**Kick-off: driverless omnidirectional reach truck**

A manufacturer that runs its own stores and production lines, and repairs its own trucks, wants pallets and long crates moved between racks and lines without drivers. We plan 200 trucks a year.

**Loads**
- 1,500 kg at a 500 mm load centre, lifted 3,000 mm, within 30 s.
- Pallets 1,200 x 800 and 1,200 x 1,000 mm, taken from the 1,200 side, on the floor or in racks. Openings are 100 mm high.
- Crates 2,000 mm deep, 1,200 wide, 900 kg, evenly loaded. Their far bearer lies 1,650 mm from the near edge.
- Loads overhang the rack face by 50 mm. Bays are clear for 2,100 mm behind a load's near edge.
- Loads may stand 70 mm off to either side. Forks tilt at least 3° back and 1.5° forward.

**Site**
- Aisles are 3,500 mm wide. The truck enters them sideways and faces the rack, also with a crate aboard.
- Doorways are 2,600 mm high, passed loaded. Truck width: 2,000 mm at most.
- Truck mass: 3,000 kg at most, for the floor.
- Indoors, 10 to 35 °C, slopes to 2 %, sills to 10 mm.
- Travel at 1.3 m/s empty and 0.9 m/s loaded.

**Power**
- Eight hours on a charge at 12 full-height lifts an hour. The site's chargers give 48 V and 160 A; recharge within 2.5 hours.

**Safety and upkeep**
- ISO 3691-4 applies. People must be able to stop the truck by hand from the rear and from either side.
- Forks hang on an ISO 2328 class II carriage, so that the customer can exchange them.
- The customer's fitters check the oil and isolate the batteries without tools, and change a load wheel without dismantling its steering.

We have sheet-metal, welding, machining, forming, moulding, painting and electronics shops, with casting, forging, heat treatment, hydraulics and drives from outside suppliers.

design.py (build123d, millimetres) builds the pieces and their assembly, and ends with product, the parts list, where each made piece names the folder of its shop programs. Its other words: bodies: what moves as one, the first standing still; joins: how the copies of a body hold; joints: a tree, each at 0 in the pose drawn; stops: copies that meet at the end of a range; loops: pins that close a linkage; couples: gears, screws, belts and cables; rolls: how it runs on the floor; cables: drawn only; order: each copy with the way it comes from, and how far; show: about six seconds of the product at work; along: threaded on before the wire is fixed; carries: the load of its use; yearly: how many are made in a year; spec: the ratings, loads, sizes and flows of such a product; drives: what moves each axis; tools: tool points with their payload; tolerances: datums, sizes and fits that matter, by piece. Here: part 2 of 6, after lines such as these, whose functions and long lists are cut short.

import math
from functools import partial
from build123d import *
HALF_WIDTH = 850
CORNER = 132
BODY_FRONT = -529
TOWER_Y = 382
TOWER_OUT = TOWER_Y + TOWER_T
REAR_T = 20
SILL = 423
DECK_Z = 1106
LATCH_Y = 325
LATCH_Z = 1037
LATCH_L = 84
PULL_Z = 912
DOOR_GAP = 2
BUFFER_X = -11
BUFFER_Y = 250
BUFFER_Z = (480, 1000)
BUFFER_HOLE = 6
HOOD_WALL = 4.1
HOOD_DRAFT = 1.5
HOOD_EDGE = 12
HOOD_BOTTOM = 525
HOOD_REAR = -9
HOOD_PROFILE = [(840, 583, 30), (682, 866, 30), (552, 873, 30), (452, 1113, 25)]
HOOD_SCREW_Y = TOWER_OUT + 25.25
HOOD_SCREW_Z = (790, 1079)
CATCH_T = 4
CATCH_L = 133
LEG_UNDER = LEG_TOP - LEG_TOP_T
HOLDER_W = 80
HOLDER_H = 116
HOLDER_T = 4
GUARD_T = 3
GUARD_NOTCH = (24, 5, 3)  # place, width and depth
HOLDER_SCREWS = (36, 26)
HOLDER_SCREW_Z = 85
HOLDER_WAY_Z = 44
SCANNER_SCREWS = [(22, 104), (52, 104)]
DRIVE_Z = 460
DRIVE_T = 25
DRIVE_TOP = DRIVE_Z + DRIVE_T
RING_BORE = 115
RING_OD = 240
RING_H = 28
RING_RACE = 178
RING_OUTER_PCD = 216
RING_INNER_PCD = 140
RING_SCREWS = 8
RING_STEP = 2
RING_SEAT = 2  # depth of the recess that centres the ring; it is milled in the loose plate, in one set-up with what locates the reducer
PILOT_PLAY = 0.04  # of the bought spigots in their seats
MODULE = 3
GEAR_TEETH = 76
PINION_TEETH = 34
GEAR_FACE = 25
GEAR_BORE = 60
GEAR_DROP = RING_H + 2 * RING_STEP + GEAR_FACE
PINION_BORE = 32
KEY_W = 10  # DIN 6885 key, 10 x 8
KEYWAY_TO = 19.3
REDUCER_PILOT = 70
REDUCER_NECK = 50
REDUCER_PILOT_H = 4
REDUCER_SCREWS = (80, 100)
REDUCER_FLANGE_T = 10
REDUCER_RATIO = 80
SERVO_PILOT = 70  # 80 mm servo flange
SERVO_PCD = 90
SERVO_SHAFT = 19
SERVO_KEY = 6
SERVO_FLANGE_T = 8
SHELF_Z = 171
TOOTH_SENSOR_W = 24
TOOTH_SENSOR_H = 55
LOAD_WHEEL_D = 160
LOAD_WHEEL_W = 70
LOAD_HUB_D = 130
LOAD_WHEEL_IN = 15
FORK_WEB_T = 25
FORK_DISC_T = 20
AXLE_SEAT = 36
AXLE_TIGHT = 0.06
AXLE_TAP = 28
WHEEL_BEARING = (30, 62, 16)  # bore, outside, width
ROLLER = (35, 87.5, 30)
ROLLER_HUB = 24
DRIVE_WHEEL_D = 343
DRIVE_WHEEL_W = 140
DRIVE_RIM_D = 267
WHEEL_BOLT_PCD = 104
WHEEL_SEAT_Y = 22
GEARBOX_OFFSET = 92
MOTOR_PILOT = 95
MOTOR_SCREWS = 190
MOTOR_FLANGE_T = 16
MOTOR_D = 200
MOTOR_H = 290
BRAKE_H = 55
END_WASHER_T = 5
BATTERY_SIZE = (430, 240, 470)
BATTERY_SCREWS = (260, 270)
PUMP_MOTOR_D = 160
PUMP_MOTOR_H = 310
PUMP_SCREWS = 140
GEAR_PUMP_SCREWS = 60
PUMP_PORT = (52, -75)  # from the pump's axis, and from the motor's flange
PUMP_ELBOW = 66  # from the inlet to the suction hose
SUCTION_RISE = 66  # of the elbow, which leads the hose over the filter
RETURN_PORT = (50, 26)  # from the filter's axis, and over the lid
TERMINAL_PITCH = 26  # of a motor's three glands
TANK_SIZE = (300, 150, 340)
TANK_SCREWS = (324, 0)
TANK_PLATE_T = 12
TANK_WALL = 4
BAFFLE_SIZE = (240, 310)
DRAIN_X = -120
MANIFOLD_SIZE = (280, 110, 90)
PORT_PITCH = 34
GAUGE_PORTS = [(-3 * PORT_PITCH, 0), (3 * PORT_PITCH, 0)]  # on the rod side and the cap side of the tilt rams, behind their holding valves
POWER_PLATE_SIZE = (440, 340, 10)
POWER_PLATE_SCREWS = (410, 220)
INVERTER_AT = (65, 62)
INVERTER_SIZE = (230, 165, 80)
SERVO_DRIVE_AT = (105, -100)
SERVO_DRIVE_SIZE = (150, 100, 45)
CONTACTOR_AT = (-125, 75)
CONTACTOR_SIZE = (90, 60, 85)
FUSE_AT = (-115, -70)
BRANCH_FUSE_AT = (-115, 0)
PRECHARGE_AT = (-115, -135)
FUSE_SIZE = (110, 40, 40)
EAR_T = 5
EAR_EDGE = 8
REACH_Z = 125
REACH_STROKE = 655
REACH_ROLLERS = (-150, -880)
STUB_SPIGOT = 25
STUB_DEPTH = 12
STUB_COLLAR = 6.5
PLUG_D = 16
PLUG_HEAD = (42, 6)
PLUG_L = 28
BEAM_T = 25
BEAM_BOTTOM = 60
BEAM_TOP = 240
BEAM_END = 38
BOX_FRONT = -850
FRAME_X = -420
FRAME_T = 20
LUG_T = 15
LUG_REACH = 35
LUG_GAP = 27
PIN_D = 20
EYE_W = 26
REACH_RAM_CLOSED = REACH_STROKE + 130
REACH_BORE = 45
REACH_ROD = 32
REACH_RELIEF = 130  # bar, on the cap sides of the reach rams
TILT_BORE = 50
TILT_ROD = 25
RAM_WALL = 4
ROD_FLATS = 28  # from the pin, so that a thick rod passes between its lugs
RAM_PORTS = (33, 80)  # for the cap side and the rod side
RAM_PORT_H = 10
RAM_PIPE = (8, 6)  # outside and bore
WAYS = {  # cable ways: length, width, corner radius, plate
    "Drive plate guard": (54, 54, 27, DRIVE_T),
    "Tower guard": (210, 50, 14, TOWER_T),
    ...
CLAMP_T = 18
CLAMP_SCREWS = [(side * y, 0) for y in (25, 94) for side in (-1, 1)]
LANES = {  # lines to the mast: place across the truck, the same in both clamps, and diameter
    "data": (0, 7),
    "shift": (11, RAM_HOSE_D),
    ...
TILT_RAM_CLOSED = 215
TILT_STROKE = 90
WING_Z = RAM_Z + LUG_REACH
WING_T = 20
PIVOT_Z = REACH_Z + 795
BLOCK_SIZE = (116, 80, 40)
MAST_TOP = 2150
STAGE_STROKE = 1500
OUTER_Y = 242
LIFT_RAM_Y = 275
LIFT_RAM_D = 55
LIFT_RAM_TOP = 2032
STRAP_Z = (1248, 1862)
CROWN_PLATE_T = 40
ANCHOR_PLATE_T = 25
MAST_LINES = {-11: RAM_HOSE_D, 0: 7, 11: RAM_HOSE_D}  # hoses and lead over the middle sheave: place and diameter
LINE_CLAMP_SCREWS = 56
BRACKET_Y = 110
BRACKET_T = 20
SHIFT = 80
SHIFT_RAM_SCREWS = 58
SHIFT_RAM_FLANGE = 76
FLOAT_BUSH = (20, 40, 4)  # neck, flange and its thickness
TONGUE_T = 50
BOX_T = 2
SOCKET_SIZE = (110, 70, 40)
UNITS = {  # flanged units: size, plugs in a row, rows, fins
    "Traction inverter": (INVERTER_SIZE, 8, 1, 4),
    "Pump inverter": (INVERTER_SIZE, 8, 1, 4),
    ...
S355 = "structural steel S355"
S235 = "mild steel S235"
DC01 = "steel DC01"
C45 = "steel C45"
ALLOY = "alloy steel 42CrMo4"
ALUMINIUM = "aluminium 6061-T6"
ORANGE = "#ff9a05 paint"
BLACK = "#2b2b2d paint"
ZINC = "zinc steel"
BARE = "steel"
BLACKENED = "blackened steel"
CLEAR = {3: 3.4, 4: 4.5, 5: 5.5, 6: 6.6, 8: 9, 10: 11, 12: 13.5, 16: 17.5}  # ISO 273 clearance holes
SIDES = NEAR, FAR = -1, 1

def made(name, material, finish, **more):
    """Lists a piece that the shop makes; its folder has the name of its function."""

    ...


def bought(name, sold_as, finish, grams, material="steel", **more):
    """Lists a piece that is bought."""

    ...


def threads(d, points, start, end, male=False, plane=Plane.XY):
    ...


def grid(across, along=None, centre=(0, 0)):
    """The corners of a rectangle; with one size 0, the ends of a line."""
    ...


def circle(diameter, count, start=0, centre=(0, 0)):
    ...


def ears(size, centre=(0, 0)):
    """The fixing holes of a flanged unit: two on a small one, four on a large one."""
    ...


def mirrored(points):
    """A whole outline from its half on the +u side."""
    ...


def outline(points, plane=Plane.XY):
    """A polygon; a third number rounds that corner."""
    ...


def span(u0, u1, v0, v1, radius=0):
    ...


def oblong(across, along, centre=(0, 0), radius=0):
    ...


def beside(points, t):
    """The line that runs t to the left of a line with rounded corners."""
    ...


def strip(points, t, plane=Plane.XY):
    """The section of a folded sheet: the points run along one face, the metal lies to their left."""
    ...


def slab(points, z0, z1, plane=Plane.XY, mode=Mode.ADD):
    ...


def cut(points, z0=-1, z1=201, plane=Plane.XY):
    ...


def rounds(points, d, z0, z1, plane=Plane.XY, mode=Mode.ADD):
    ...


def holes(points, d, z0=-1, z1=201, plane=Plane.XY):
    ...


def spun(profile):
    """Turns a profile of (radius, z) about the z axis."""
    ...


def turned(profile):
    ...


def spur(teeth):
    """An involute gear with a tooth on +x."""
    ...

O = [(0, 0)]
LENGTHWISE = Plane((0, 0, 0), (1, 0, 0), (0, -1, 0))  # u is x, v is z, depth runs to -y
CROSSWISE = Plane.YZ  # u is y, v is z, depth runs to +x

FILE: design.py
@made("Scanner holder", S355, BLACK)
def make_scanner_holder():
    half, t = HOLDER_W / 2, HOLDER_T
    with BuildPart() as holder:
        extrude(strip([(72, half), (0, half, 2 * t), (0, -half, 2 * t), (72, -half)], t, Plane.XY.offset(HOLDER_H / 2)), HOLDER_H / 2)
        slab(span(9 - half, half - 9, 0, HOLDER_H / 2), 0, t, CROSSWISE)
        cut([(20, HOLDER_H / 2 - 1), (32, 80), (54, 80), (68, HOLDER_H / 2 - 1)], -50, 50, LENGTHWISE)
        cut([(73, HOLDER_H - 18), (73, HOLDER_H + 1), (65, HOLDER_H + 1)], -50, 50, LENGTHWISE)
        holes(SCANNER_SCREWS, CLEAR[4], -50, 50, LENGTHWISE)
        cut(oblong(32, 18, (0, HOLDER_WAY_Z), 3), -1, 10, CROSSWISE)
        holes(grid(*HOLDER_SCREWS, (0, HOLDER_SCREW_Z)), CLEAR[5], -1, 10, CROSSWISE)
    return holder.part


@made("Scanner guard", S235, BLACK)
def make_scanner_guard():
    half = HOLDER_W / 2 - 6
    with BuildPart() as guard:
        extrude(strip([(0, -half), (78, -half, half), (78, half, half), (0, half)], GUARD_T), 20)
        x, width, depth = GUARD_NOTCH
        cut(oblong(width, 2 * depth, (x, 0)), -HOLDER_W, HOLDER_W, LENGTHWISE)
    return guard.part


SCANNER_HALF = HOLDER_W / 2 - HOLDER_T
SCANNER_THREADS = [row for side in SIDES for row in threads(4, SCANNER_SCREWS, side * SCANNER_HALF, side * (SCANNER_HALF - 10), plane=LENGTHWISE)]
SAFETY_SCANNER = "safety laser scanner 24 V 5 W, 270 degrees, 3 m field, supply and safe field outputs over Ethernet"


@bought("Safety scanner", SAFETY_SCANNER, "black plastic", 450, "aluminium", threads=SCANNER_THREADS)
def make_safety_scanner():
    with BuildPart() as body:
        slab(span(8, 69, -SCANNER_HALF, SCANNER_HALF, 6), 80, HOLDER_H - 4)
        rounds([(40, 0)], 56, 64, 80)
        for y in (-SCANNER_HALF, SCANNER_HALF - 10):
            holes(SCANNER_SCREWS, 4, y, y + 10, LENGTHWISE)
    return body.part


@bought("Safety scanner window", SAFETY_SCANNER, "clear", 50, "PC")
def make_safety_scanner_window():
    with BuildPart() as window:
        with Locations((40, 0, 43)):
            Cone(21, 27, 42)
    return window.part


# Covers


def hood_body(side, inset, past=0):
    """The hood's outside, or with inset its inside; past runs on beyond the trimmed edges."""
    lean = math.tan(math.radians(HOOD_DRAFT))
    inner, bottom = TOWER_OUT + 0.5 - past, HOOD_BOTTOM - past
    line = beside([(HOOD_PROFILE[0][0], bottom), *HOOD_PROFILE, (inner, 1113 + (452 - inner) * 0.05)], inset)
    faces = [
        ((HOOD_REAR, TOWER_OUT, 0), (1, lean, 0)),
        ((-CORNER / 2 - 7, HALF_WIDTH - CORNER / 2 - 7, 0), (1, 1, 0)),
        ((BODY_FRONT + 1, TOWER_OUT, 0), (-1, lean, 0)),
        ((-500, 555, 875), (-242, 12, 200)),
    ]
    with BuildPart() as body:
        slab([*line, (line[-1][0], bottom)], BODY_FRONT - 10, 10, CROSSWISE)
        for origin, normal in faces:
            split(bisect_by=Plane(origin, z_dir=normal).offset(-inset), keep=Keep.BOTTOM)
        creases = []
        for edge in body.edges():
            mid = edge.position_at(0.5)
            a, b = (f.normal_at(mid) for f in body.faces() if any(edge.is_same(e) for e in f.edges()))
            if a.dot(b) < 0.99 and min(a.Z, b.Z, a.Y, b.Y) > -0.9:
                creases.append(edge)
        fillet(creases, HOOD_EDGE - inset)
        if side == NEAR:
            mirror(about=Plane.XZ, mode=Mode.REPLACE)
    return body.part


def hood_screw(side, z):
    """On the hood's rear face, depth running outward."""
    lean = math.tan(math.radians(HOOD_DRAFT))
    return Plane((HOOD_REAR - (HOOD_SCREW_Y - TOWER_OUT) * lean, side * HOOD_SCREW_Y, z), (0, 0, 1), (1, side * lean, 0))


def hood(side):
    outside, inside = hood_body(side, 0), hood_body(side, HOOD_WALL, 10)
    with BuildPart() as shell:
        add(outside)
        add(inside, mode=Mode.SUBTRACT)
        for z in HOOD_SCREW_Z:
            holes(O, CLEAR[6], -10, 1, hood_screw(side, z))
    return shell.part


@made("Near hood", "ABS", ORANGE)
def make_near_hood():
    return hood(NEAR)


@made("Far hood", "ABS", ORANGE)
def make_far_hood():
    return hood(FAR)


@made("Rear door", DC01, ORANGE)
def make_rear_door():
    half, top, t = TOWER_Y - DOOR_GAP, DECK_Z - DOOR_GAP, BOX_T
    with BuildPart() as door:
        extrude(
            strip(
                [(-REAR_T - 4, SILL - 14), (-REAR_T - 4, SILL + t, 2 * t), (-t, SILL + t, t), (-t, top - t, t), (-18, top - t)][::-1], t, LENGTHWISE
            ),
            half - 6, both=True
        )
        extrude(strip([(-18, -half), (0, -half, 2 * t), (0, half, 2 * t), (-18, half)], t, Plane.XY.offset(SILL + 6)), top - SILL - 12)
        for side in SIDES:
            cut(span(side * 190, side * half, SILL - 20, SILL + 6), -30, 1, CROSSWISE)  # the tongue hooks over the rear plate
            cut(oblong(24.4, 76.4, (side * LATCH_Y, LATCH_Z)), -5, 1, CROSSWISE)
        cut(oblong(100.4, 68.4, (0, PULL_Z), 4), -5, 1, CROSSWISE)
        holes([(BUFFER_X, z) for z in BUFFER_Z], BUFFER_HOLE, -half, half, LENGTHWISE)
        holes(grid(0, 2 * BUFFER_Y, (BUFFER_X, 0)), BUFFER_HOLE, top - t, top)
    return door.part


@made("Door catch", S235, ORANGE)
def make_door_catch():
    """Holds the unlatched door tilted, on a tab of the tower, until it is lifted off."""
    with BuildPart() as hook_:
        slab([(-BOX_T, 0), (-CATCH_L, 0, 2), (-CATCH_L, -30, 3), (-CATCH_L - 14, -30, 3), (-CATCH_L - 14, 14, 10), (-BOX_T, 14)], 0, CATCH_T)
    return hook_.part


@bought("Door buffer", "push-in rubber buffer 10 x 2 for a 6 mm hole in 2 mm sheet", "black rubber", 0.4, "rubber EPDM")
def make_door_buffer():
    neck = BUFFER_HOLE / 2
    return turned([(0, -BOX_T - 3), (neck - 1, -BOX_T - 3), (neck + 0.6, -BOX_T), (neck, -BOX_T), (neck, 0), (5, 0), (4, DOOR_GAP), (0, DOOR_GAP)])


@bought("Door latch", "flush lever latch 30 x 84, snap-in, sprung pawl with adjustable grip", "black plastic", 60, "PA6")
def make_door_latch():
    with BuildPart() as latch:
        slab(oblong(30, LATCH_L, radius=3), 0, 2)
        slab([(-38, 0), (-38, -2), (-33, -20), (38, -20), (38, 0)], -12, 12, CROSSWISE)
        slab([(-12, -10), (-12.6, -2.1), (12.6, -2.1), (12, -10)], -20, 20, LENGTHWISE)  # barbs
        slab(span(-9, 9, 10, 38), -32, -20)
        slab(span(-9, 9, 38, 56), -32, -24)  # pawl
        holes([(0, -27)], 14, 0.5, 3)
    return latch.part


@bought("Door pull", "recessed pull 112 x 88, snap-in", "black plastic", 70, "PA6")
def make_door_pull():
    with BuildPart() as pull:
        slab([(-56, -37, 4), (0, -45, 250), (56, -37, 4), (56, 37, 4), (0, 45, 250), (-56, 37, 4)], 0, 3)
        slab(oblong(100, 68, radius=4), -28, 0)
        slab([(-50, -10), (-50.6, -2.1), (50.6, -2.1), (50, -10)], -15, 15, LENGTHWISE)  # barbs
        cut(oblong(96, 64, radius=3), -26, 0)
        cut(span(-48, 48, -32, 12, 3), -1, 4)
    return pull.part


def make_edge_guard(name):
    """A rubber sleeve that lines a cable way: a flange on top, and a bead that snaps out under the plate."""
    length, width, radius, t = WAYS[name]
    ring = lambda grow: oblong(length + 2 * grow, width + 2 * grow, radius=radius + grow)
    with BuildPart() as guard:
        slab(ring(0), -t, 0)
        slab(ring(4), 0, 2)
        slab(ring(0.7), -t - 2, -t)
        cut(ring(-2), -t - 2, 2)
    return guard.part


for guard_name, (way_length, way_width, _, plate_t) in WAYS.items():
    bought(
        guard_name, f"rubber edge guard for a {way_length} x {way_width} cable way in {plate_t} mm plate", "black rubber",
        round(0.008 * (way_length + way_width) * (plate_t + 6)), "rubber EPDM"
    )(make_edge_guard)


# Steering

SLEWING = "crossed roller slewing bearing 115 x 240 x 28, sealed, static 135 kN"


@bought(
    "Slewing bearing outer ring", SLEWING, "ground steel", 3970, "bearing steel", threads=threads(10, circle(RING_OUTER_PCD, RING_SCREWS), 0, -RING_H)
)
def make_slewing_bearing_outer_ring():
    race, mid, rim = RING_RACE / 2 + 0.25, -(RING_H + RING_STEP) / 2, (RING_OD - PILOT_PLAY) / 2
    with BuildPart() as ring:
        spun([(race, 0), (race, mid + 8), (race + 8, mid), (race, mid - 8), (race, -RING_H), (rim, -RING_H), (rim, -0.5), (rim - 0.5, 0)])
        holes(circle(RING_OUTER_PCD, RING_SCREWS), 10, -RING_H, 0)
    return ring.part


@bought("Slewing bearing inner ring", SLEWING, "ground steel", 2830, "bearing steel")
def make_slewing_bearing_inner_ring():
    race, mid, low = RING_RACE / 2, -(RING_H + RING_STEP) / 2, -RING_H - RING_STEP
    screws = circle(RING_INNER_PCD, RING_SCREWS, 22.5)
    with BuildPart() as ring:
        spun(
            [(RING_BORE / 2, -RING_STEP), (RING_BORE / 2, low, 1), (race, low), (race, mid - 8), (race + 8, mid), (race, mid + 8), (race, -RING_STEP)]
        )
        holes(screws, CLEAR[10], low, 0)
        holes(screws, 17.5, -RING_STEP - 11, 0)
    return ring.part


def gear_blank(teeth):
    tip = MODULE * (teeth + 2) / 2
    if teeth == PINION_TEETH:
        bore = PINION_BORE / 2
        return [(bore + 0.5, GEAR_FACE), (tip, GEAR_FACE), (tip, 0), (bore + 0.5, 0), (bore, 0.5), (bore, GEAR_FACE - 0.5)]
    bore, pilot, seat = GEAR_BORE / 2, RING_BORE / 2 - 0.02, GEAR_FACE + RING_STEP
    return [
        (bore, seat + 4), (pilot - 1, seat + 4), (pilot, seat + 3), (pilot, seat), (85, seat), (85, GEAR_FACE), (tip, GEAR_FACE), (tip, 0),
        (bore + 1, 0), (bore, 1)
    ]


def gear(teeth):
    with BuildPart() as wheel:
        spun(gear_blank(teeth))
        extrude(spur(teeth), 40, dir=(0, 0, 1), mode=Mode.INTERSECT)
        if teeth == PINION_TEETH:
            cut(span(0, KEYWAY_TO, -KEY_W / 2, KEY_W / 2))
        else:
            holes(circle(RING_INNER_PCD, RING_SCREWS, 22.5), CLEAR[10])
    return wheel.part


@made("Steering gear", ALLOY, BARE)
def make_steering_gear():
    return gear(GEAR_TEETH)


@made("Steering pinion", ALLOY, BARE)
def make_steering_pinion():
    return gear(PINION_TEETH)


@made("End washer", S235, ZINC)
def make_end_washer():
    with BuildPart() as washer:
        rounds(O, 40, 0, END_WASHER_T)
        holes(O, CLEAR[10])
    return washer.part


LEG_NOSE = LEG_UNDER + RING_SEAT - GEAR_DROP - SHELF_Z  # from the flange to the pinion
DRIVE_NOSE = DRIVE_T - RING_SEAT + GEAR_DROP - GEAR_FACE
SERVO = "servo motor 48 V 750 W 2.4 N m 3000 rpm, 80 mm flange, 3 N m holding brake, multi-turn absolute encoder"
ANGLED, IN_LINE = (f"{kind} planetary reducer {REDUCER_RATIO}:1, for an 80 mm servo flange" for kind in ("right-angle", "in-line"))
SERVO_SEAT = {"Angle": Plane((70, 0, -82), (0, 1, 0), (1, 0, 0)), "In-line": Plane((0, 0, -110), (1, 0, 0), (0, 0, -1))}
SERVO_SCREWS = circle(SERVO_PCD, 4, 45)


def reducer_housing(nose, kind):
    """The flange's face is z = 0 and the output points to +z."""
    seat = SERVO_SEAT[kind]
    with BuildPart() as case:
        slab(oblong(REDUCER_SCREWS[0] + 20, REDUCER_SCREWS[1] + 20, radius=10), -REDUCER_FLANGE_T, 0)
        rounds(O, REDUCER_PILOT - PILOT_PLAY, 0, REDUCER_PILOT_H)
        rounds(O, REDUCER_NECK, 0, nose - 3)
        rounds(O, 90, -85 if kind == "In-line" else -40, -REDUCER_FLANGE_T)
        if kind == "Angle":
            slab(oblong(84, 84, radius=8), -112, -25, seat)
            holes(O, 20.2, -73.2, -20)
        slab(oblong(82, 82, radius=6), -25, 0, seat)
        holes(grid(*REDUCER_SCREWS), CLEAR[8], -REDUCER_FLANGE_T, 0)
        holes(O, 40.2, -20, nose)
        holes(O, 70.4, -34.2, -19.8)
        for d, z0, z1 in ((SERVO_PILOT + 0.06, -3.5, 0), (26, -5, 0), (34.2, -40.2, -4.8), (16.2, -86, -40)):
            holes(O, d, z0, z1, seat)
        holes(SERVO_SCREWS, 5, -12, 0, seat)
    return case.part


def reducer_output(nose, kind):
    end = nose + GEAR_FACE - 1
    with BuildPart() as shaft:
        spun([(0, -34), (35, -34), (35, -20), (20, -20), (20, nose), (PINION_BORE / 2 - 0.005, nose), (PINION_BORE / 2 - 0.005, end), (0, end)])
        if kind == "Angle":
            rounds(O, 20, -73, -34)  # ends in the bevel wheel
        else:
            holes(O, 16.4, -34, -24.8)  # the sun wheel runs in the planet carrier
        slab(span(0, KEYWAY_TO - 0.3, 0.01 - KEY_W / 2, KEY_W / 2 - 0.01), nose + 2, end - 2)  # key
        holes(O, 10, end - 22, end)
    return shaft.part


@bought("Angle reducer housing", ANGLED, "dark grey paint", 4700, threads=threads(5, SERVO_SCREWS, 0, -12, plane=SERVO_SEAT["Angle"]))
def make_angle_reducer_housing():
    return reducer_housing(LEG_NOSE, "Angle")


@bought("Angle reducer output", ANGLED, "ground steel", 800, threads=threads(10, O, LEG_NOSE + GEAR_FACE - 1, LEG_NOSE + 2))
def make_angle_reducer_output():
    return reducer_output(LEG_NOSE, "Angle")


@bought("In-line reducer housing", IN_LINE, "dark grey paint", 4100, threads=threads(5, SERVO_SCREWS, 0, -12, plane=SERVO_SEAT["In-line"]))
def make_in_line_reducer_housing():
    return reducer_housing(DRIVE_NOSE, "In-line")


@bought("In-line reducer output", IN_LINE, "ground steel", 900, threads=threads(10, O, DRIVE_NOSE + GEAR_FACE - 1, DRIVE_NOSE + 2))
def make_in_line_reducer_output():
    return reducer_output(DRIVE_NOSE, "In-line")


@bought("Angle reducer input", ANGLED, "ground steel", 220)
@bought("In-line reducer input", IN_LINE, "ground steel", 220)
def make_reducer_input():
    with BuildPart() as hub:
        spun(
            [
                (0, -85), (8, -85), (8, -40), (17, -40), (17, -5), (SERVO_SHAFT / 2 + 0.5, -5), (SERVO_SHAFT / 2, -5.5), (SERVO_SHAFT / 2, -36),
                (0, -36)
            ]
        )
        cut(span(0, 12.3, -SERVO_KEY / 2, SERVO_KEY / 2), -36, 0)
    return hub.part


@bought("Steering motor stator", SERVO, "#3a3a3c paint", 2500)
def make_steering_motor_stator():
    with BuildPart() as case:
        rounds(O, SERVO_PILOT, -3, 0)
        slab(oblong(80, 80, radius=6), 0, SERVO_FLANGE_T)
        slab(mirrored([(16, -40), (40, -16), (40, 16), (16, 40)]), SERVO_FLANGE_T, 135)
        rounds(O, 76, 135, 170)  # brake and encoder
        rounds(grid(36, 0), 20, 170, 182)  # power and encoder plugs
        holes(SERVO_SCREWS, CLEAR[5], 0, SERVO_FLANGE_T)
        holes(O, 20.1, -3, 164.3)
        holes(O, 45, 29.7, 110.3)
        holes(O, 61, 139.8, 145.2)
    return case.part


@bought("Steering motor rotor", SERVO, "ground steel", 900)
def make_steering_motor_rotor():
    with BuildPart() as rotor:
        rounds(O, SERVO_SHAFT - 0.01, -35, -3)
        rounds(O, 20, -3, 164)
        rounds(O, 44, 30, 110)  # magnets
        rounds(O, 60, 140, 145)  # brake disc
        slab(span(0, 12, 0.01 - SERVO_KEY / 2, SERVO_KEY / 2 - 0.01), -32, -7)  # key
    return rotor.part


@bought(
    "Tooth sensor", "two-channel gear tooth sensor 24 V, block 24 x 24 x 55, side sensing to 3 mm", "yellow plastic", 60, "PBT-GF30",
    threads=threads(5, O, 0, 14)
)
def make_tooth_sensor():
    """Counts the pinion's teeth, as a check on the servo's encoder."""
    with BuildPart() as sensor:
        slab(oblong(TOOTH_SENSOR_W, TOOTH_SENSOR_W, radius=3), 0, TOOTH_SENSOR_H)
        holes(O, 5, 0, 14)
    return sensor.part


# Load wheels

FORK_DISC_Z = LEG_UNDER + RING_SEAT - GEAR_DROP - FORK_DISC_T
FORK_DISC_PROFILE = [
    (0, FORK_DISC_T + 6), (GEAR_BORE / 2 - 1, FORK_DISC_T + 6), (GEAR_BORE / 2 - 0.02, FORK_DISC_T + 5), (GEAR_BORE / 2 - 0.02, FORK_DISC_T),
    (88, FORK_DISC_T), (89, FORK_DISC_T - 1), (89, 0), (0, 0)
]
AXLE_END = LOAD_WHEEL_IN + LOAD_WHEEL_W - 0.5
JOURNAL = WHEEL_BEARING[0] / 2 - 0.007  # g6
AXLE_HALF = [
    (0, AXLE_END - AXLE_TAP), (5, AXLE_END - AXLE_TAP), (5, AXLE_END), (JOURNAL - 1, AXLE_END), (JOURNAL, AXLE_END - 1),
    (JOURNAL, LOAD_WHEEL_IN), (AXLE_SEAT / 2 - 0.5, LOAD_WHEEL_IN), ((AXLE_SEAT + AXLE_TIGHT) / 2, LOAD_WHEEL_IN - 1.5)
]
AXLE_PROFILE = [*AXLE_HALF, *((r, -z) for r, z in reversed(AXLE_HALF))]
HUB_END = LOAD_WHEEL_W / 2
HUB_SEAT = WHEEL_BEARING[1] / 2 - 0.01
HUB_RIM = LOAD_HUB_D / 2 - 0.03

HUB_HALF = [
    (27, HUB_END - WHEEL_BEARING[2]), (HUB_SEAT, HUB_END - WHEEL_BEARING[2]), (HUB_SEAT, HUB_END - 1), (HUB_SEAT + 1, HUB_END),
    (HUB_RIM - 1, HUB_END), (HUB_RIM, HUB_END - 2)
]
HUB_PROFILE = [*HUB_HALF, *((r, -z) for r, z in reversed(HUB_HALF))]
SPACER_L = LOAD_WHEEL_W - 2 * WHEEL_BEARING[2]
SPACER_PROFILE = [(15.25, SPACER_L), (19, SPACER_L), (19, 0), (15.25, 0)]


@made("Wheel fork disc", S355, BLACK)
def make_wheel_fork_disc():
    with BuildPart() as disc:
        spun(FORK_DISC_PROFILE)
        holes(circle(RING_INNER_PCD, RING_SCREWS, 22.5), 10)
    return disc.part


@made("Wheel fork web", S355, BLACK)
def make_wheel_fork_web():
    with BuildPart() as web:
        slab(mirrored([(48, LOAD_WHEEL_D / 2 - 45, 40), (80, FORK_DISC_Z)]), 0, FORK_WEB_T)
        holes([(0, LOAD_WHEEL_D / 2)], AXLE_SEAT)
    return web.part


@made("Load wheel axle", ALLOY, BARE)
def make_load_wheel_axle():
    return turned(AXLE_PROFILE)


@made("Load wheel hub", C45, BLACKENED)
def make_load_wheel_hub():
    return turned(HUB_PROFILE)


@made("Bearing spacer", C45, BARE)
def make_bearing_spacer():
    return turned(SPACER_PROFILE)


def tyre(outside, bore, width):
    return turned([(bore / 2, -width / 2), (outside / 2, -width / 2 + 2, 5), (outside / 2, width / 2 - 2, 5), (bore / 2, width / 2)])


@bought("Load wheel tyre", "polyurethane tread 160 x 70, bore 130, bonded to the hub, 1200 kg", "#c9a23a plastic", 580, "polyurethane")
def make_load_wheel_tyre():
    return tyre(LOAD_WHEEL_D, LOAD_HUB_D, LOAD_WHEEL_W)


def bearing_ring(size, inner, wide=0):
    bore, outside, width = size
    race = (bore + 0.32 * (outside - bore)) / 2
    if inner:
        return turned([(bore / 2, -wide, 1), (race, -wide), (race, width + wide), (bore / 2, width + wide, 1)])
    return turned([(race + 0.25, 0), (outside / 2, 0, 1), (outside / 2, width, 1), (race + 0.25, width)])


WHEEL_BEARING_NAME = "ball bearing 6206-2RS, 30 x 62 x 16"


@bought("Wheel bearing inner ring", WHEEL_BEARING_NAME, "ground steel", 70, "bearing steel")
def make_wheel_bearing_inner_ring():
    return bearing_ring(WHEEL_BEARING, True)


@bought("Wheel bearing outer ring", WHEEL_BEARING_NAME, "ground steel", 130, "bearing steel")
def make_wheel_bearing_outer_ring():
    return bearing_ring(WHEEL_BEARING, False)


# Traction

GEARBOX = "helical-bevel wheel drive gearbox 30.4:1, for a 343 x 140 wheel, 3200 kg wheel load, taper roller bearings, lip seals, oil 80W-90, sight glass"
GEARBOX_TOP = DRIVE_Z + RING_SEAT - GEAR_DROP
GEARBOX_WALLS = (DRIVE_WHEEL_W / 2 + 4, GEARBOX_OFFSET + 38)
CROWN_WHEEL = (GEARBOX_OFFSET + 12.8, GEARBOX_OFFSET + 27)
SIGHT_GLASS = [(0, 95)]  # from the wheel's axis
AXLE_Z = DRIVE_WHEEL_D / 2
AXLE_PLANE = Plane((0, 0, AXLE_Z), (-1, 0, 0), (0, 1, 0))  # depth runs to +y
DRIVE_WHEEL = "drive wheel 343 x 140, polyurethane tyre on a cast-iron centre, 2900 kg"
TRACTION = "AC traction motor 48 V 6.5 kW 25 N m 2500 rpm, with 32 N m spring brake (24 V 40 W) and sine-cosine safety encoder with two outputs"


@bought(
    "Gearbox housing", GEARBOX, "dark grey paint", 30000, "cast iron",
    threads=threads(10, circle(RING_INNER_PCD, RING_SCREWS, 22.5), GEARBOX_TOP, GEARBOX_TOP - 18)
)
def make_gearbox_housing():
    lay, (inner, outer) = [(0, GEARBOX_OFFSET)], GEARBOX_WALLS
    with BuildPart() as housing:
        rounds(O, 178, GEARBOX_TOP - 51, GEARBOX_TOP)
        rounds(lay, 164, GEARBOX_TOP - 51, GEARBOX_TOP - 12)
        rounds(O, GEAR_BORE - 0.04, GEARBOX_TOP, GEARBOX_TOP + 6)
        slab(mirrored([(100, -92, 80), (62, GEARBOX_TOP - 51 - AXLE_Z)]), inner, outer, AXLE_PLANE)
        rounds(O, 120, 40, inner, AXLE_PLANE)
        rounds(O, 150, outer, outer + 8, AXLE_PLANE)  # bearing cover
        rounds(circle(126, 8, 22.5), 13, outer + 8, outer + 14, AXLE_PLANE)
        rounds([(0, 130), *SIGHT_GLASS], 22, outer, outer + 7, AXLE_PLANE)  # oil fill plug, and the sight glass's ring
        holes(SIGHT_GLASS, 16, outer + 2, outer + 7, AXLE_PLANE)
        holes(circle(RING_INNER_PCD, RING_SCREWS, 22.5), 10, GEARBOX_TOP - 18, GEARBOX_TOP)
        holes(lay, 154, GEARBOX_TOP - 42, GEARBOX_TOP - 21)
        holes(O, 31.2, GEARBOX_TOP - 42, GEARBOX_TOP - 21)
        holes(O, 26.2, GEARBOX_TOP - 21, GEARBOX_TOP + 6)
        holes(lay, 24.2, AXLE_Z + 50, GEARBOX_TOP - 21)
        holes(O, 158, CROWN_WHEEL[0] - 0.2, CROWN_WHEEL[1] + 0.2, AXLE_PLANE)
        holes(O, 70, 40, CROWN_WHEEL[0], AXLE_PLANE)
    return housing.part


@bought("Gearbox sight glass", GEARBOX, "clear", 2, "glass")
def make_gearbox_sight_glass():
    """Shows the oil level at the rear when the drive wheel is steered to 90 degrees."""
    with BuildPart() as glass:
        rounds(SIGHT_GLASS, 15.9, GEARBOX_WALLS[1] + 2, GEARBOX_WALLS[1] + 6)
    return glass.part


@bought("Gearbox input pinion", GEARBOX, "ground steel", 90)
def make_gearbox_input_pinion():
    with BuildPart() as pinion:
        rounds(O, 31, GEARBOX_TOP - 41.8, GEARBOX_TOP - 21.2)
        rounds(O, 26, GEARBOX_TOP - 21.2, GEARBOX_TOP + 2)
        cut([*circle(22, 6)], GEARBOX_TOP - 30, GEARBOX_TOP + 2)  # splined socket
    return pinion.part


@bought("Gearbox layshaft", GEARBOX, "ground steel", 3200)
def make_gearbox_layshaft():
    with BuildPart() as shaft:
        rounds(O, 152, GEARBOX_TOP - 41.8, GEARBOX_TOP - 21.2)  # helical wheel
        rounds(O, 24, AXLE_Z + 50.2, GEARBOX_TOP - 41.8)  # ends in the bevel pinion
    return shaft.part


@bought("Gearbox output", GEARBOX, "ground steel", 6100, threads=threads(12, circle(WHEEL_BOLT_PCD, 6), WHEEL_SEAT_Y, WHEEL_SEAT_Y + 16))
def make_gearbox_output():
    with BuildPart() as output:
        spun(
            [
                (0, 10), (40, 10), (40, WHEEL_SEAT_Y), (65, WHEEL_SEAT_Y), (65, WHEEL_SEAT_Y + 16), (34.9, WHEEL_SEAT_Y + 16),
                (34.9, CROWN_WHEEL[0]), (78, CROWN_WHEEL[0]), (78, CROWN_WHEEL[1]), (0, CROWN_WHEEL[1])
            ]
        )
        holes(circle(WHEEL_BOLT_PCD, 6), 12, WHEEL_SEAT_Y, WHEEL_SEAT_Y + 16)
    return output.part


@bought("Drive wheel centre", DRIVE_WHEEL, "grey paint", 15500, "cast iron")
def make_drive_wheel_centre():
    rim, half, web = DRIVE_RIM_D / 2, DRIVE_WHEEL_W / 2, WHEEL_SEAT_Y - 16
    with BuildPart() as centre:
        spun(
            [
                (40.03, web), (rim - 14, web, 8), (rim - 10, -half), (rim, -half), (rim, half), (rim - 10, half), (rim - 14, WHEEL_SEAT_Y, 8),
                (40.03, WHEEL_SEAT_Y)
            ]
        )
        holes(circle(WHEEL_BOLT_PCD, 6), CLEAR[12])
    return centre.part


@bought("Drive wheel tyre", DRIVE_WHEEL, "#c9803a plastic", 5900, "polyurethane")
def make_drive_wheel_tyre():
    return tyre(DRIVE_WHEEL_D, DRIVE_RIM_D, DRIVE_WHEEL_W)


def motor_glands(d):
    return [(d / 2 + 17, k * TERMINAL_PITCH) for k in (-1, 0, 1)]


def motor_case(d, height, screws, pilot, depth):
    """An upright motor on a flange with four ears: a plain barrel, tie rods and a vented end shield."""
    with BuildPart() as case:
        rounds(O, d + 10, 0, MOTOR_FLANGE_T)
        for x, y in grid(screws):
            slab(
                [
                    (x * 0.5 - y * 0.3, y * 0.5 + x * 0.3), (x * 0.5 + y * 0.3, y * 0.5 - x * 0.3), (x * 1.13 + y * 0.1, y * 1.13 - x * 0.1, 6),
                    (x * 1.13 - y * 0.1, y * 1.13 + x * 0.1, 6)
                ],
                0, MOTOR_FLANGE_T
            )
        rounds(O, pilot, -depth, 0)
        rounds(O, d - 8, MOTOR_FLANGE_T, height - 60)
        rounds(circle(d - 2, 4, 22.5), 8, MOTOR_FLANGE_T, height - 60)
        rounds(O, d + 8, height - 60, height)
        holes(circle(d + 8, 20), 14, height - 48, height - 12)
        slab(span(d / 2 - 10, d / 2 + 28, -40, 40, 4), height - 130, height - 70)  # terminal box, with a gland on top for each phase
        rounds(motor_glands(d), 18, height - 70, height - 56)
        holes(grid(screws), CLEAR[10], 0, MOTOR_FLANGE_T)
    return case.part


@bought("Traction motor stator", TRACTION, "dark grey paint", 31000)
def make_traction_motor_stator():
    case = motor_case(MOTOR_D, MOTOR_H, MOTOR_SCREWS, MOTOR_PILOT - PILOT_PLAY, 8)
    with BuildPart() as stator:
        add(case)
        holes(O, 111, 45, 215)
        holes(O, 25.2, -8, MOTOR_H)
    return stator.part


@bought("Traction motor rotor", TRACTION, "steel", 13000)
def make_traction_motor_rotor():
    end = GEARBOX_TOP - DRIVE_TOP
    with BuildPart() as rotor:
        rounds(O, 110, 45.3, 214.7)
        rounds(O, 25, end + 4, MOTOR_H + BRAKE_H + 20)
        rounds(O, 116, MOTOR_H + 8.2, MOTOR_H + 17.8)  # brake disc
        slab(circle(21.7, 6), end - 26, end + 4)  # crowned spline, free to run 0.13 off centre
    return rotor.part


@bought("Traction brake", TRACTION, "zinc steel", 4700)
def make_traction_brake():
    with BuildPart() as brake:
        rounds(O, 148, 0, BRAKE_H)
        rounds(circle(132, 3), 13, BRAKE_H, BRAKE_H + 8)
        holes(O, 120, 8, 18)
        holes(O, 28)
    return brake.part


@bought("Traction encoder", TRACTION, "black plastic", 250, "aluminium")
def make_traction_encoder():
    with BuildPart() as encoder:
        rounds(O, 58, 0, 32)
        holes(O, 25.2, 0, 22)
    return encoder.part


# Supply, hydraulics and electronics

GEAR_PUMP_END = -108


@bought(
    "Pump motor", "AC pump motor 48 V 5.5 kW 2500 rpm, 3500 rpm at most, with speed sensor", "dark grey paint", 31000,
    threads=threads(8, grid(GEAR_PUMP_SCREWS), -8, 18)
)
def make_pump_motor():
    case = motor_case(PUMP_MOTOR_D, PUMP_MOTOR_H, PUMP_SCREWS, 123, 8)
    with BuildPart() as motor:
        add(case)
        holes(grid(GEAR_PUMP_SCREWS), 8, -8, 18)
        cut(oblong(8.2, 22.2), -8, 12)  # takes the pump's drive tang
    return motor.part


@bought(
    "Gear pump", "gear pump 8 cm3, 180 bar, tang drive", "aluminium", 3200, "aluminium",
    threads=threads(27, [(0, PUMP_PORT[1])], PUMP_PORT[0], PUMP_PORT[0] - 14, plane=CROSSWISE)
)
def make_gear_pump():
    with BuildPart() as pump:
        slab(oblong(84, 84, radius=12), GEAR_PUMP_END, -8)
        slab(oblong(22, 8), -8, 10)
        holes(grid(GEAR_PUMP_SCREWS), CLEAR[8], GEAR_PUMP_END, -8)
        rounds([(0, PUMP_PORT[1])], 36, -PUMP_PORT[0], PUMP_PORT[0], CROSSWISE)  # ports
        holes([(0, PUMP_PORT[1])], 27, PUMP_PORT[0] - 14, PUMP_PORT[0], CROSSWISE)
    return pump.part


def elbow(run, tail):
    """The bent tube of a suction fitting, bore 19: it rises by run, turns to +x and ends in the hose's tail."""
    with BuildPart() as tube:
        with BuildLine(Plane.XZ):
            FilletPolyline((0, 12), (0, run), (tail, run), radius=30)
        with BuildSketch(Plane.XY.offset(12)):
            Circle(12)
            Circle(9.5, mode=Mode.SUBTRACT)
        sweep()
        spun([(9.5, -12), (13.5, -12), (13.5, 0), (18, 0), (18, 12), (9.5, 12)])
    return tube.part


ELBOW_TAIL = 45


@bought(
    "Pump elbow", "adjustable 90 degree hose fitting M27 x 2 with O-ring and lock nut, bore 19", "zinc steel", 250,
    threads=threads(27, O, 0, -12, True)
)
def make_pump_elbow():
    return elbow(PUMP_ELBOW, ELBOW_TAIL)


@made("Tank body", S235, BLACK)
def make_tank_body():
    return box_tube(TANK_SIZE[:2], TANK_WALL, TANK_SIZE[2])


def box_tube(size, wall, length, bore=None):
    with BuildPart() as tube:
        slab(oblong(*size, radius=2 * wall), 0, length)
        cut(oblong(size[0] - 2 * wall, size[1] - 2 * wall, radius=wall), 0, length)
        if bore:
            holes([(0, bore[0])], bore[1], 0, size[0], CROSSWISE)
    return tube.part


@made("Tank base", S235, BLACK)
def make_tank_base():
    with BuildPart() as plate:
        slab(oblong(TANK_SCREWS[0] + 24, TANK_SIZE[1], radius=6), 0, TANK_PLATE_T)
        holes(grid(*TANK_SCREWS), CLEAR[8])
        holes([(DRAIN_X, 0)], 22)
    return plate.part


@made("Tank baffle", S235, BLACK)
def make_tank_baffle():
    """Stands between return and suction, so that the oil goes the length of the tank and back."""
    rear = TANK_SIZE[0] / 2 - TANK_WALL
    with BuildPart() as plate:
        slab(span(rear - BAFFLE_SIZE[0], rear, 0, BAFFLE_SIZE[1]), 0, TANK_WALL)
    return plate.part


@bought("Drain plug", "magnetic drain plug DIN 908 M22 x 1.5, with seal", "zinc steel", 50, threads=threads(22, O, 0, -12, True))
def make_drain_plug():
    return screw([(0, -12), (11, -12), (11, 0), (13.5, 0), (13.5, 4), (0, 4)], 10, 4, 8)


FILTER_AT = (85, 36)
FILTER_SCREWS = 90
FILLER_AT = (65, -38)
SUCTION_AT = (118, -38)


@made("Tank lid", S235, BLACK)
def make_tank_lid():
    with BuildPart() as plate:
        slab(oblong(*TANK_SIZE[:2], radius=8), 0, TANK_PLATE_T)
        holes([FILTER_AT], 61)
        holes(grid(FILTER_SCREWS, 0, FILTER_AT), 5)
        holes([FILLER_AT], 22)
        holes([SUCTION_AT], 27)
    return plate.part


@bought("Return filter", "tank-top return filter 25 micron, 50 l/min, with gasket and down pipe", "aluminium", 700, "aluminium")
def make_return_filter():
    with BuildPart() as body:
        slab(oblong(108, 70, radius=30), 0, EAR_T)
        rounds(O, 60, -130, 0)
        rounds(O, 25, -300, -130)  # ends under the lowest oil level
        rounds(O, 66, EAR_T, 45)
        rounds([(0, RETURN_PORT[1])], 26, -RETURN_PORT[0], 0, LENGTHWISE)  # inlet
        holes(grid(FILTER_SCREWS, 0), CLEAR[5])
    return body.part


@bought("Filler breather", "filler breather cap M22 x 1.5, with seal and dipstick", "red plastic", 50, "PA6", threads=threads(22, O, 0, -12, True))
def make_filler_breather():
    return turned([(0, -130), (2.5, -130), (2.5, -12), (11, -12), (11, 0), (22, 0), (22, 30, 6), (0, 30)])


@bought(
    "Suction fitting", "suction pipe with adjustable 90 degree hose fitting M27 x 2, O-ring and lock nut, bore 19", "zinc steel", 550,
    threads=threads(27, O, 0, -12, True)
)
def make_suction_fitting():
    bend = elbow(SUCTION_RISE, ELBOW_TAIL)
    with BuildPart() as fitting:
        add(bend)
        spun(span(9.5, 11, -325, -12))
    return fitting.part


def plug_spots(name):
    """Row by row."""
    (length, width, _), plugs, rows, fins = UNITS[name]
    if name == "Valve manifold":  # a G3/8 port for each hose, in two rows; between them the plugs of coils and lift pressure sensor
        return [(k * PORT_PITCH, side * PORT_PITCH) for side in SIDES for k in range(-3, 4)] + grid(2 * PORT_PITCH, 0)
    band = width / 2 if fins else width
    pitch = (length - 5 * EAR_EDGE) / plugs
    return [((k - (plugs - 1) / 2) * pitch, (row + 0.5) * band / rows - width / 2) for row in range(rows) for k in range(plugs)]


def flanged_unit(name):
    """A cased unit on a base with ears, with its plugs on top."""
    size, plugs, _, fins = UNITS[name]
    length, width, height = size
    with BuildPart() as unit:
        slab(oblong(length, width, radius=4), 0, EAR_T)
        slab(oblong(length - 4 * EAR_EDGE, width, radius=4), EAR_T, height - 10)
        rounds(plug_spots(name), 24 if name == "Valve manifold" else min(18, (length - 5 * EAR_EDGE) // plugs - 4), height - 10, height)
        for k in range(fins):
            slab(oblong(length - 6 * EAR_EDGE, 2, (0, (k + 0.5) * width / 2.4 / fins)), height - 10, height)
        holes(ears(size), CLEAR[5])
    return unit.part


@bought("Battery", "lithium iron phosphate battery 48 V 150 Ah in a steel case, with CAN management board and thermistors", "#33475b paint", 125000)
def make_battery():
    length, width, height = BATTERY_SIZE
    with BuildPart() as pack:
        slab(oblong(length, width, radius=8), 0, height - 20)
        slab(oblong(BATTERY_SCREWS[0] + 40, BATTERY_SCREWS[1] + 26, radius=8), 0, 6)
        rounds(grid(120, 0), 30, height - 20, height)  # terminals
        rounds(O, 18, height - 20, height)  # plug of the management board
        rounds(grid(330, 0), 22, height - 20, height - 6)  # lifting bosses
        holes(grid(*BATTERY_SCREWS), CLEAR[8], 0, 6)
    return pack.part


@made("Power plate", ALUMINIUM, "aluminium")
def make_power_plate():
    with BuildPart() as plate:
        slab(oblong(*POWER_PLATE_SIZE[:2], radius=10), 0, POWER_PLATE_SIZE[2])
        holes(grid(*POWER_PLATE_SCREWS), CLEAR[8])
        holes(ears(INVERTER_SIZE, INVERTER_AT) + ears(SERVO_DRIVE_SIZE, SERVO_DRIVE_AT), 5)
        holes(ears(CONTACTOR_SIZE, CONTACTOR_AT) + [p for at in (FUSE_AT, BRANCH_FUSE_AT, PRECHARGE_AT) for p in ears(FUSE_SIZE, at)], 5)
    return plate.part


@bought("Traction inverter", "AC motor controller 48 V 350 A, CANopen, safe torque off", "black plastic", 2800, "aluminium")
@bought("Pump inverter", "AC motor controller 48 V 275 A, CANopen, safe torque off", "black plastic", 2800, "aluminium")
def make_inverter():
    return flanged_unit("Traction inverter")


@bought("Steering drive", "servo drive 48 V 20 A, 60 A peak, CANopen, safe torque off, brake output", "#27496d paint", 600, "aluminium")
@bought("DC converter", "isolated converter 48 V to 24 V 20 A, with remote on", "aluminium", 900, "aluminium")
def make_servo_drive():
    return flanged_unit("Steering drive")


@bought("Main contactor", "contactor 48 V 250 A, 24 V 12 W coil with suppressor, mirror contact", "black plastic", 650, "PBT-GF30")
@bought("Charge contactor", "contactor 48 V 250 A, 24 V 12 W coil with suppressor, mirror contact", "black plastic", 650, "PBT-GF30")
def make_main_contactor():
    return flanged_unit("Main contactor")


@bought("Precharge unit", "precharge module 48 V: 24 V relay, fuse and resistor 22 ohm 50 W", "aluminium", 200, "aluminium")
def make_precharge_unit():
    return flanged_unit("Precharge unit")


@bought("Battery isolator", "battery isolator switch 48 V, two poles of 250 A, lockable handle", "red plastic", 900, "PBT-GF30")
def make_battery_isolator():
    case, (_, width, height) = flanged_unit("Battery isolator"), UNITS["Battery isolator"][0]
    with BuildPart() as switch:
        add(case)
        rounds([(0, height / 2)], 44, -width / 2 - 8, -width / 2, LENGTHWISE)
        slab(oblong(64, 14, (0, height / 2), 6), -width / 2 - 26, -width / 2 - 8, LENGTHWISE)  # handle
    return switch.part


@bought("Distribution fuses", "fuses 250 A, 200 A and 160 A, 80 V, on a bus bar in a covered holder", "grey plastic", 600, "PBT-GF30")
def make_distribution_fuses():
    return flanged_unit("Distribution fuses")


@bought("Main fuse", "fuse 250 A 80 V in a covered holder", "grey plastic", 150, "PBT-GF30")
def make_main_fuse():
    return flanged_unit("Main fuse")


@bought("Branch fuse", "two fuses 40 A 80 V in a covered holder", "grey plastic", 120, "PBT-GF30")
def make_branch_fuse():
    return flanged_unit("Branch fuse")


GAUGE_Z = MANIFOLD_SIZE[2] - 10


@bought(
    "Valve manifold",
    "valve manifold 180 bar, 14 ports G3/8: relief, holding and 24 V proportional valves for lift, reach, tilt and shift, pressure sensor, "
    f"sealed port relief {REACH_RELIEF} bar on reach out",
    "zinc steel", 14000, threads=threads(14, GAUGE_PORTS, GAUGE_Z, GAUGE_Z - 14)
)
def make_valve_manifold():
    block = flanged_unit("Valve manifold")
    with BuildPart() as manifold:
        add(block)
        holes(GAUGE_PORTS, 14, GAUGE_Z - 14, GAUGE_Z)
    return manifold.part


PRESSURE_SENSOR_H = 50


@bought(
    "Tilt pressure sensor", "safety pressure transmitter 24 V, 250 bar, two channels 4 to 20 mA, PL d, stud M14 x 1.5 to ISO 6149",
    "stainless steel", 90, threads=threads(14, O, 0, -11, True)
)
def make_tilt_pressure_sensor():
    """The two give the pull of the tilt rams, and so the load's moment about the mast's pivot."""
    with BuildPart() as sensor:
        rounds(O, 14, -11, 0)
        slab(circle(22, 6), 0, 22)
        rounds(O, 18, 22, PRESSURE_SENSOR_H - 10)
        rounds(O, 12, PRESSURE_SENSOR_H - 10, PRESSURE_SENSOR_H)  # plug
    return sensor.part


@bought(
    "Vehicle controller", "vehicle controller 24 V, 16 sockets: CAN hub, switched 24 V outputs, analogue inputs; with inertial sensor", "aluminium",
    1200, "aluminium"
)
def make_vehicle_controller():
    return flanged_unit("Vehicle controller")


@bought("Draw-wire encoder", "draw-wire absolute encoder 24 V, 2 m, CANopen Safety", BLACK, 450, "aluminium")
@bought("Fork height encoder", "draw-wire absolute encoder 24 V, 3.5 m, CANopen", BLACK, 550, "aluminium")
@bought("Tilt sensor", "inclinometer 24 V, absolute tilt encoder, CANopen", BLACK, 250, "aluminium")
def make_sensor_case():
    return flanged_unit("Draw-wire encoder")


@bought("Charging socket", "battery charging socket 48 V 160 A with pilot contacts", "black plastic", 400, "PA6")
def make_charging_socket():
    """The mouth faces +y, and the leads leave through the base."""
    length, width, height = SOCKET_SIZE
    with BuildPart() as socket:
        slab(oblong(length, width, radius=4), 0, EAR_T)
        slab(oblong(length - 4 * EAR_EDGE, width, radius=4), EAR_T, height)
        cut(oblong(66, 26, (0, 22), 4), -width / 2, -5, LENGTHWISE)
        holes(ears(SOCKET_SIZE), CLEAR[5])
    return socket.part


@bought("Hose clamp", "clamp bar for eleven lines, polypropylene, with rubber inserts flared at both ends", "black plastic", 110, "PP")
def make_hose_clamp():
    with BuildPart() as bar:
        slab(oblong(2 * max(CLAMP_SCREWS)[0] + 18, 30, radius=3), 0, CLAMP_T)
        for y, d in LANES.values():
            holes(grid(2 * y, 0, (0, CLAMP_T / 2)), d, -15, 15, LENGTHWISE)
        holes(CLAMP_SCREWS, CLEAR[6])
    return bar.part


@bought("Line clamp", "clamp bar for three lines, polypropylene, with rubber inserts", "black plastic", 30, "PP")
def make_line_clamp():
    with BuildPart() as bar:
        slab(oblong(LINE_CLAMP_SCREWS + 18, ANCHOR_PLATE_T, radius=3), 0, CLAMP_T)
        for y, d in MAST_LINES.items():
            holes([(y, CLAMP_T / 2)], d, -15, 15, LENGTHWISE)
        holes(grid(LINE_CLAMP_SCREWS, 0), CLEAR[6])
    return bar.part


# Rams and rollers

PISTON = 30
LIFT_RAM_SPIGOT = 25
SHIFT_RAM_SPIGOT = 35
ROLLER_NAME = "mast roller bearing 35 x 87.5 x 30, inner ring 24 wide, sealed, full complement, 68 kN"
STUB_END = STUB_COLLAR + ROLLER_HUB - 1
STUB_SEAT = (ROLLER[0] + 0.017) / 2  # m6
STUB_PROFILE = [
    (PLUG_D / 2, STUB_END), (ROLLER[0] / 2 - 1, STUB_END), (STUB_SEAT, STUB_END - 1), (STUB_SEAT, STUB_COLLAR), (24, STUB_COLLAR), (24, 0),
    (STUB_SPIGOT / 2 - 0.15, 0), (STUB_SPIGOT / 2 - 0.15, 1 - STUB_DEPTH), (STUB_SPIGOT / 2 - 1, -STUB_DEPTH), (PLUG_D / 2, -STUB_DEPTH)
]
PLUG_PROFILE = [
    (0, PLUG_HEAD[1]), (PLUG_HEAD[0] / 2 - 1.5, PLUG_HEAD[1]), (PLUG_HEAD[0] / 2, PLUG_HEAD[1] - 1.5), (PLUG_HEAD[0] / 2, 0), (PLUG_D / 2, 0),
    (PLUG_D / 2, 1.5 - PLUG_L), (PLUG_D / 2 - 1.5, -PLUG_L), (0, -PLUG_L)
]
PLUG_RELIEF = (-3, 3, 13)  # start, width and diameter
PLUG_SOCKET = (6, 8)  # across flats and depth
PIN_GRIP = 2 * LUG_T + LUG_GAP + 0.3
PIN_PROFILE = [
    (0, PIN_GRIP + 5), (PIN_D / 2 - 1, PIN_GRIP + 5), (PIN_D / 2 - 0.05, PIN_GRIP + 4), (PIN_D / 2 - 0.05, LUG_T), (PIN_D / 2 + 0.018, LUG_T - 1),
    (PIN_D / 2 + 0.018, 0), (14, 0), (14, -4), (13, -5), (0, -5)
]
CIRCLIPS = {20: (19, 1.2, 2.6, 4), 35: (33, 1.5, 3.9, 5.6)}  # DIN 471: groove, thickness, width, lug


@made("Roller stub", S355, BARE, threads=threads(PLUG_D, O, STUB_END, -STUB_DEPTH))
def make_roller_stub():
    return turned(STUB_PROFILE)


@made("Thrust plug", "phosphor bronze", "bronze", threads=threads(PLUG_D, O, PLUG_RELIEF[0], -PLUG_L, True))
def make_thrust_plug():
    """Takes the side load on the channel's greased web, and keeps the roller on its stub. A key through the stub sets it, 3 either way;
    thread lock holds it."""
    (start, width, d), (flats, depth) = PLUG_RELIEF, PLUG_SOCKET
    with BuildPart() as plug_:
        spun(PLUG_PROFILE)
        revolve(outline(span(d / 2, PLUG_D, start, start + width), Plane.XZ), Axis.Z, mode=Mode.SUBTRACT)
        cut(circle(flats / math.cos(math.pi / 6), 6), -PLUG_L, depth - PLUG_L)
        holes(O, flats, -PLUG_L, depth + 3 - PLUG_L)
    return plug_.part


@bought("Roller inner ring", ROLLER_NAME, "ground steel", 230, "bearing steel")
def make_roller_inner_ring():
    return bearing_ring((*ROLLER[:2], ROLLER_HUB), True)


@bought("Roller outer ring", ROLLER_NAME, "ground steel", 880, "bearing steel")
def make_roller_outer_ring():
    return bearing_ring(ROLLER, False)


@made("Ram lug", S355, BLACK)
def make_ram_lug():
    with BuildPart() as lug:
        slab([(-25, -LUG_REACH), (25, -LUG_REACH), (25, 25, 25), (-25, 25, 25)], 0, LUG_T)
        holes(O, PIN_D)
    return lug.part


def grooved(profile, d, starts):
    """A turned pin with DIN 471 grooves."""
    groove, t = CIRCLIPS[d][:2]
    with BuildPart() as pin:
        spun(profile)
        for z in starts:
            revolve(outline(span(groove / 2, d, z, z + t + 0.1), Plane.XZ), Axis.Z, mode=Mode.SUBTRACT)
    return pin.part


@made("Ram pin", ALLOY, BLACKENED)
def make_ram_pin():
    return grooved(PIN_PROFILE, PIN_D, [PIN_GRIP])


def circlip(d):
    groove, t, width, lug = CIRCLIPS[d]
    with BuildPart() as ring:
        rounds([(0, 0.2 * width)], groove + 1.6 * width, 0, t)
        slab(span(-1.45 * lug, 1.45 * lug, -groove, -0.3 * groove), 0, t)
        rounds(O, groove + 2 * lug, 0, t, mode=Mode.INTERSECT)
        holes(O, groove)
        cut(span(-0.45 * lug, 0.45 * lug, -d, 0))
        holes(grid(1.9 * lug, 0, (0, -groove / 2 - 0.3 * lug)), lug / 2.2)
    return ring.part


@bought("Pin circlip", "shaft circlip DIN 471 20 x 1.2, groove 19 x 1.3", "blackened spring steel", 1.3, "spring steel", flexible=True)
def make_pin_circlip():
    return circlip(20)


@bought("Sheave circlip", "shaft circlip DIN 471 35 x 1.5, groove 33 x 1.6", "blackened spring steel", 4, "spring steel", flexible=True)
def make_sheave_circlip():
    return circlip(35)


def eye(x):
    rounds([(x, 0)], 40, -EYE_W / 2, EYE_W / 2, LENGTHWISE)
    holes([(x, 0)], PIN_D, -EYE_W, EYE_W, LENGTHWISE)


def ram_barrel(bore, rod, stroke, closed):
    """The rear pin lies along y at the origin, the rod points to +x, and the ports face +y. The first port opens into the cap. The second feeds
    the rod side: a steel pipe leads its oil along the barrel to the gland."""
    end, wall, front, (cap, inlet) = closed - 36, bore / 2 + RAM_WALL, 36 + stroke + PISTON, RAM_PORTS
    gland, top, pipe = front + 5, wall + RAM_PORT_H, wall + RAM_PORT_H / 2
    with BuildPart() as barrel:
        rounds(O, 2 * wall, 26, end, CROSSWISE)
        slab(span(5, 26, -EYE_W / 2, EYE_W / 2), -14, 14)
        eye(0)
        rounds([(x, 0) for x in (cap, inlet, gland)], 13, -top, 0, LENGTHWISE)
        rounds([(pipe, 0)], RAM_PIPE[0], inlet, gland, CROSSWISE)
        holes(O, bore, 36, front, CROSSWISE)
        holes(O, rod + 0.1, 36, end, CROSSWISE)
        holes(O, 14, cap - 3, 36, CROSSWISE)  # oil reaches the piston at both ends of its stroke
        holes(O, rod + 8, front, gland + 3, CROSSWISE)
        holes([(cap, 0)], 5, -top, 0, LENGTHWISE)
        holes([(inlet, 0)], 5, -top, -wall - 1, LENGTHWISE)
        holes([(gland, 0)], 5, 1.5 - top, 0, LENGTHWISE)
        holes([(pipe, 0)], RAM_PIPE[1], inlet, gland, CROSSWISE)
    return barrel.part


def ram_rod(bore, d, closed):
    with BuildPart() as rod:
        rounds(O, bore - 0.1, 36, 36 + PISTON, CROSSWISE)
        rounds(O, d, 36, closed - 14, CROSSWISE)
        for side in SIDES:
            cut(span(closed - ROD_FLATS, closed, side * EYE_W / 2, side * d), -d, d)
        eye(closed)
    return rod.part


PINNED_RAM = "hydraulic cylinder {}/{} x {}, double acting, rod side piped back to the cap end, eye ends for 20 mm pins, 180 bar"
REACH_RAM = PINNED_RAM.format(REACH_BORE, REACH_ROD, REACH_STROKE)
TILT_RAM = PINNED_RAM.format(TILT_BORE, TILT_ROD, TILT_STROKE)
LIFT_RAM = "hydraulic lift cylinder 45/35 x 1500, single acting, hose-burst valve, 180 bar"
SHIFT_RAM = "hydraulic cylinder 50/25 x 160, front flange, position encoder, 180 bar"
LIFT_RAM_FOOT = WING_Z + WING_T
CROWN_UNDER = MAST_TOP - CROWN_PLATE_T
LIFT_PISTON_Z = LIFT_RAM_TOP - 50 - STAGE_STROKE - PISTON


@bought("Reach ram barrel", REACH_RAM, BLACK, 4900)
def make_reach_ram_barrel():
    return ram_barrel(REACH_BORE, REACH_ROD, REACH_STROKE, REACH_RAM_CLOSED)


@bought("Reach ram rod", REACH_RAM, "chrome", 5050)
def make_reach_ram_rod():
    return ram_rod(REACH_BORE, REACH_ROD, REACH_RAM_CLOSED)


@bought("Tilt ram barrel", TILT_RAM, BLACK, 1800)
def make_tilt_ram_barrel():
    return ram_barrel(TILT_BORE, TILT_ROD, TILT_STROKE, TILT_RAM_CLOSED)


@bought("Tilt ram rod", TILT_RAM, "chrome", 1200)
def make_tilt_ram_rod():
    return ram_rod(TILT_BORE, TILT_ROD, TILT_RAM_CLOSED)


@bought("Lift ram barrel", LIFT_RAM, BLACK, 12500)
def make_lift_ram_barrel():
    r, top, spigot = LIFT_RAM_D / 2, LIFT_RAM_TOP, LIFT_RAM_SPIGOT / 2 - 0.15
    with BuildPart() as barrel:
        spun(
            [
                (0, LIFT_RAM_FOOT - 15), (spigot, LIFT_RAM_FOOT - 15), (spigot, LIFT_RAM_FOOT), (r, LIFT_RAM_FOOT), (r, top - 45), (30, top - 45),
                (30, top - 10), (r, top - 10), (r, top), (0, top)
            ]
        )
        for z in STRAP_Z:  # saddles that bear on the upright
            slab(span(-12, 12, 20, LIFT_RAM_Y - OUTER_Y), z - 14, z + 14)
        rounds(O, 61, STRAP_Z[0] - 24, STRAP_Z[0] - 14.2)  # a collar under the lower strap
        holes(O, 45, LIFT_PISTON_Z, top - 50)
        holes(O, 35.1, LIFT_PISTON_Z, top)
    return barrel.part


@bought("Lift ram rod", LIFT_RAM, "dark grey chrome", 12600, threads=threads(12, O, CROWN_UNDER, CROWN_UNDER - 30))
def make_lift_ram_rod():
    z = LIFT_PISTON_Z
    return turned(
        [
            (0, z), (22.45, z), (22.45, z + PISTON), (17.5, z + PISTON), (17.5, CROWN_UNDER), (6, CROWN_UNDER), (6, CROWN_UNDER - 30),
            (0, CROWN_UNDER - 30)
        ]
    )


FLOAT_L = TONGUE_T / 2 + 0.15
FLOAT_PROFILE = [
    (6.25, FLOAT_L + FLOAT_BUSH[2]), (FLOAT_BUSH[1] / 2, FLOAT_L + FLOAT_BUSH[2]), (FLOAT_BUSH[1] / 2, FLOAT_L), (FLOAT_BUSH[0] / 2, FLOAT_L),
    (FLOAT_BUSH[0] / 2, 0), (6.25, 0)
]
SHIFT_ROD_END = BRACKET_Y + BRACKET_T - FLOAT_L - FLOAT_BUSH[2]


@bought("Shift ram barrel", SHIFT_RAM, BLACK, 3000)
def make_shift_ram_barrel():
    with BuildPart() as barrel:
        slab(oblong(SHIFT_RAM_FLANGE, SHIFT_RAM_FLANGE, radius=6), -12, 0)
        spun(
            [
                (0, -40 - 2 * SHIFT - PISTON), (30, -40 - 2 * SHIFT - PISTON), (30, 0), (SHIFT_RAM_SPIGOT / 2 - 0.15, 0),
                (SHIFT_RAM_SPIGOT / 2 - 0.15, 10), (0, 10)
            ]
        )
        holes(O, 50, -30 - 2 * SHIFT - PISTON, -30)
        holes(O, 25.1, -30, 10)
        holes(grid(SHIFT_RAM_SCREWS), CLEAR[8], -12, 0)
    return barrel.part


@bought("Shift ram rod", SHIFT_RAM, "chrome", 1250, threads=threads(12, O, SHIFT_ROD_END, SHIFT_ROD_END - 25))
def make_shift_ram_rod():
    z, end = -30 - SHIFT, SHIFT_ROD_END
    return turned([(0, z - PISTON), (24.95, z - PISTON), (24.95, z), (12.5, z), (12.5, end), (6, end), (6, end - 25), (0, end - 25)])


@made("Float bush", ALLOY, BLACKENED)
def make_float_bush():
    """Two are screwed end to end on the shift ram's rod. They push the tongue, but leave it free to sink and rock with the shoes."""
    return turned(FLOAT_PROFILE)


# Reach carriage

POST_TOP = PIVOT_Z - BLOCK_SIZE[1] / 2

@made("Carriage beam", S355, BLACK)
def make_carriage_beam():
    tail, nose = REACH_ROLLERS[0] + BEAM_END, REACH_ROLLERS[1] - BEAM_END  # the nose lies behind the forks' backs
    with BuildPart() as beam:
        slab(
            [
                (tail, BEAM_BOTTOM, 30), (tail, 190, 30), (-300, 190, 60), (FRAME_X + FRAME_T + 20, BEAM_TOP, 30), (BOX_FRONT - 10, BEAM_TOP, 15),
                (nose, 180, 30), (nose, BEAM_BOTTOM, 30)
            ],
            0, BEAM_T
        )
        holes([(x, REACH_Z) for x in REACH_ROLLERS], STUB_SPIGOT)
    return beam.part
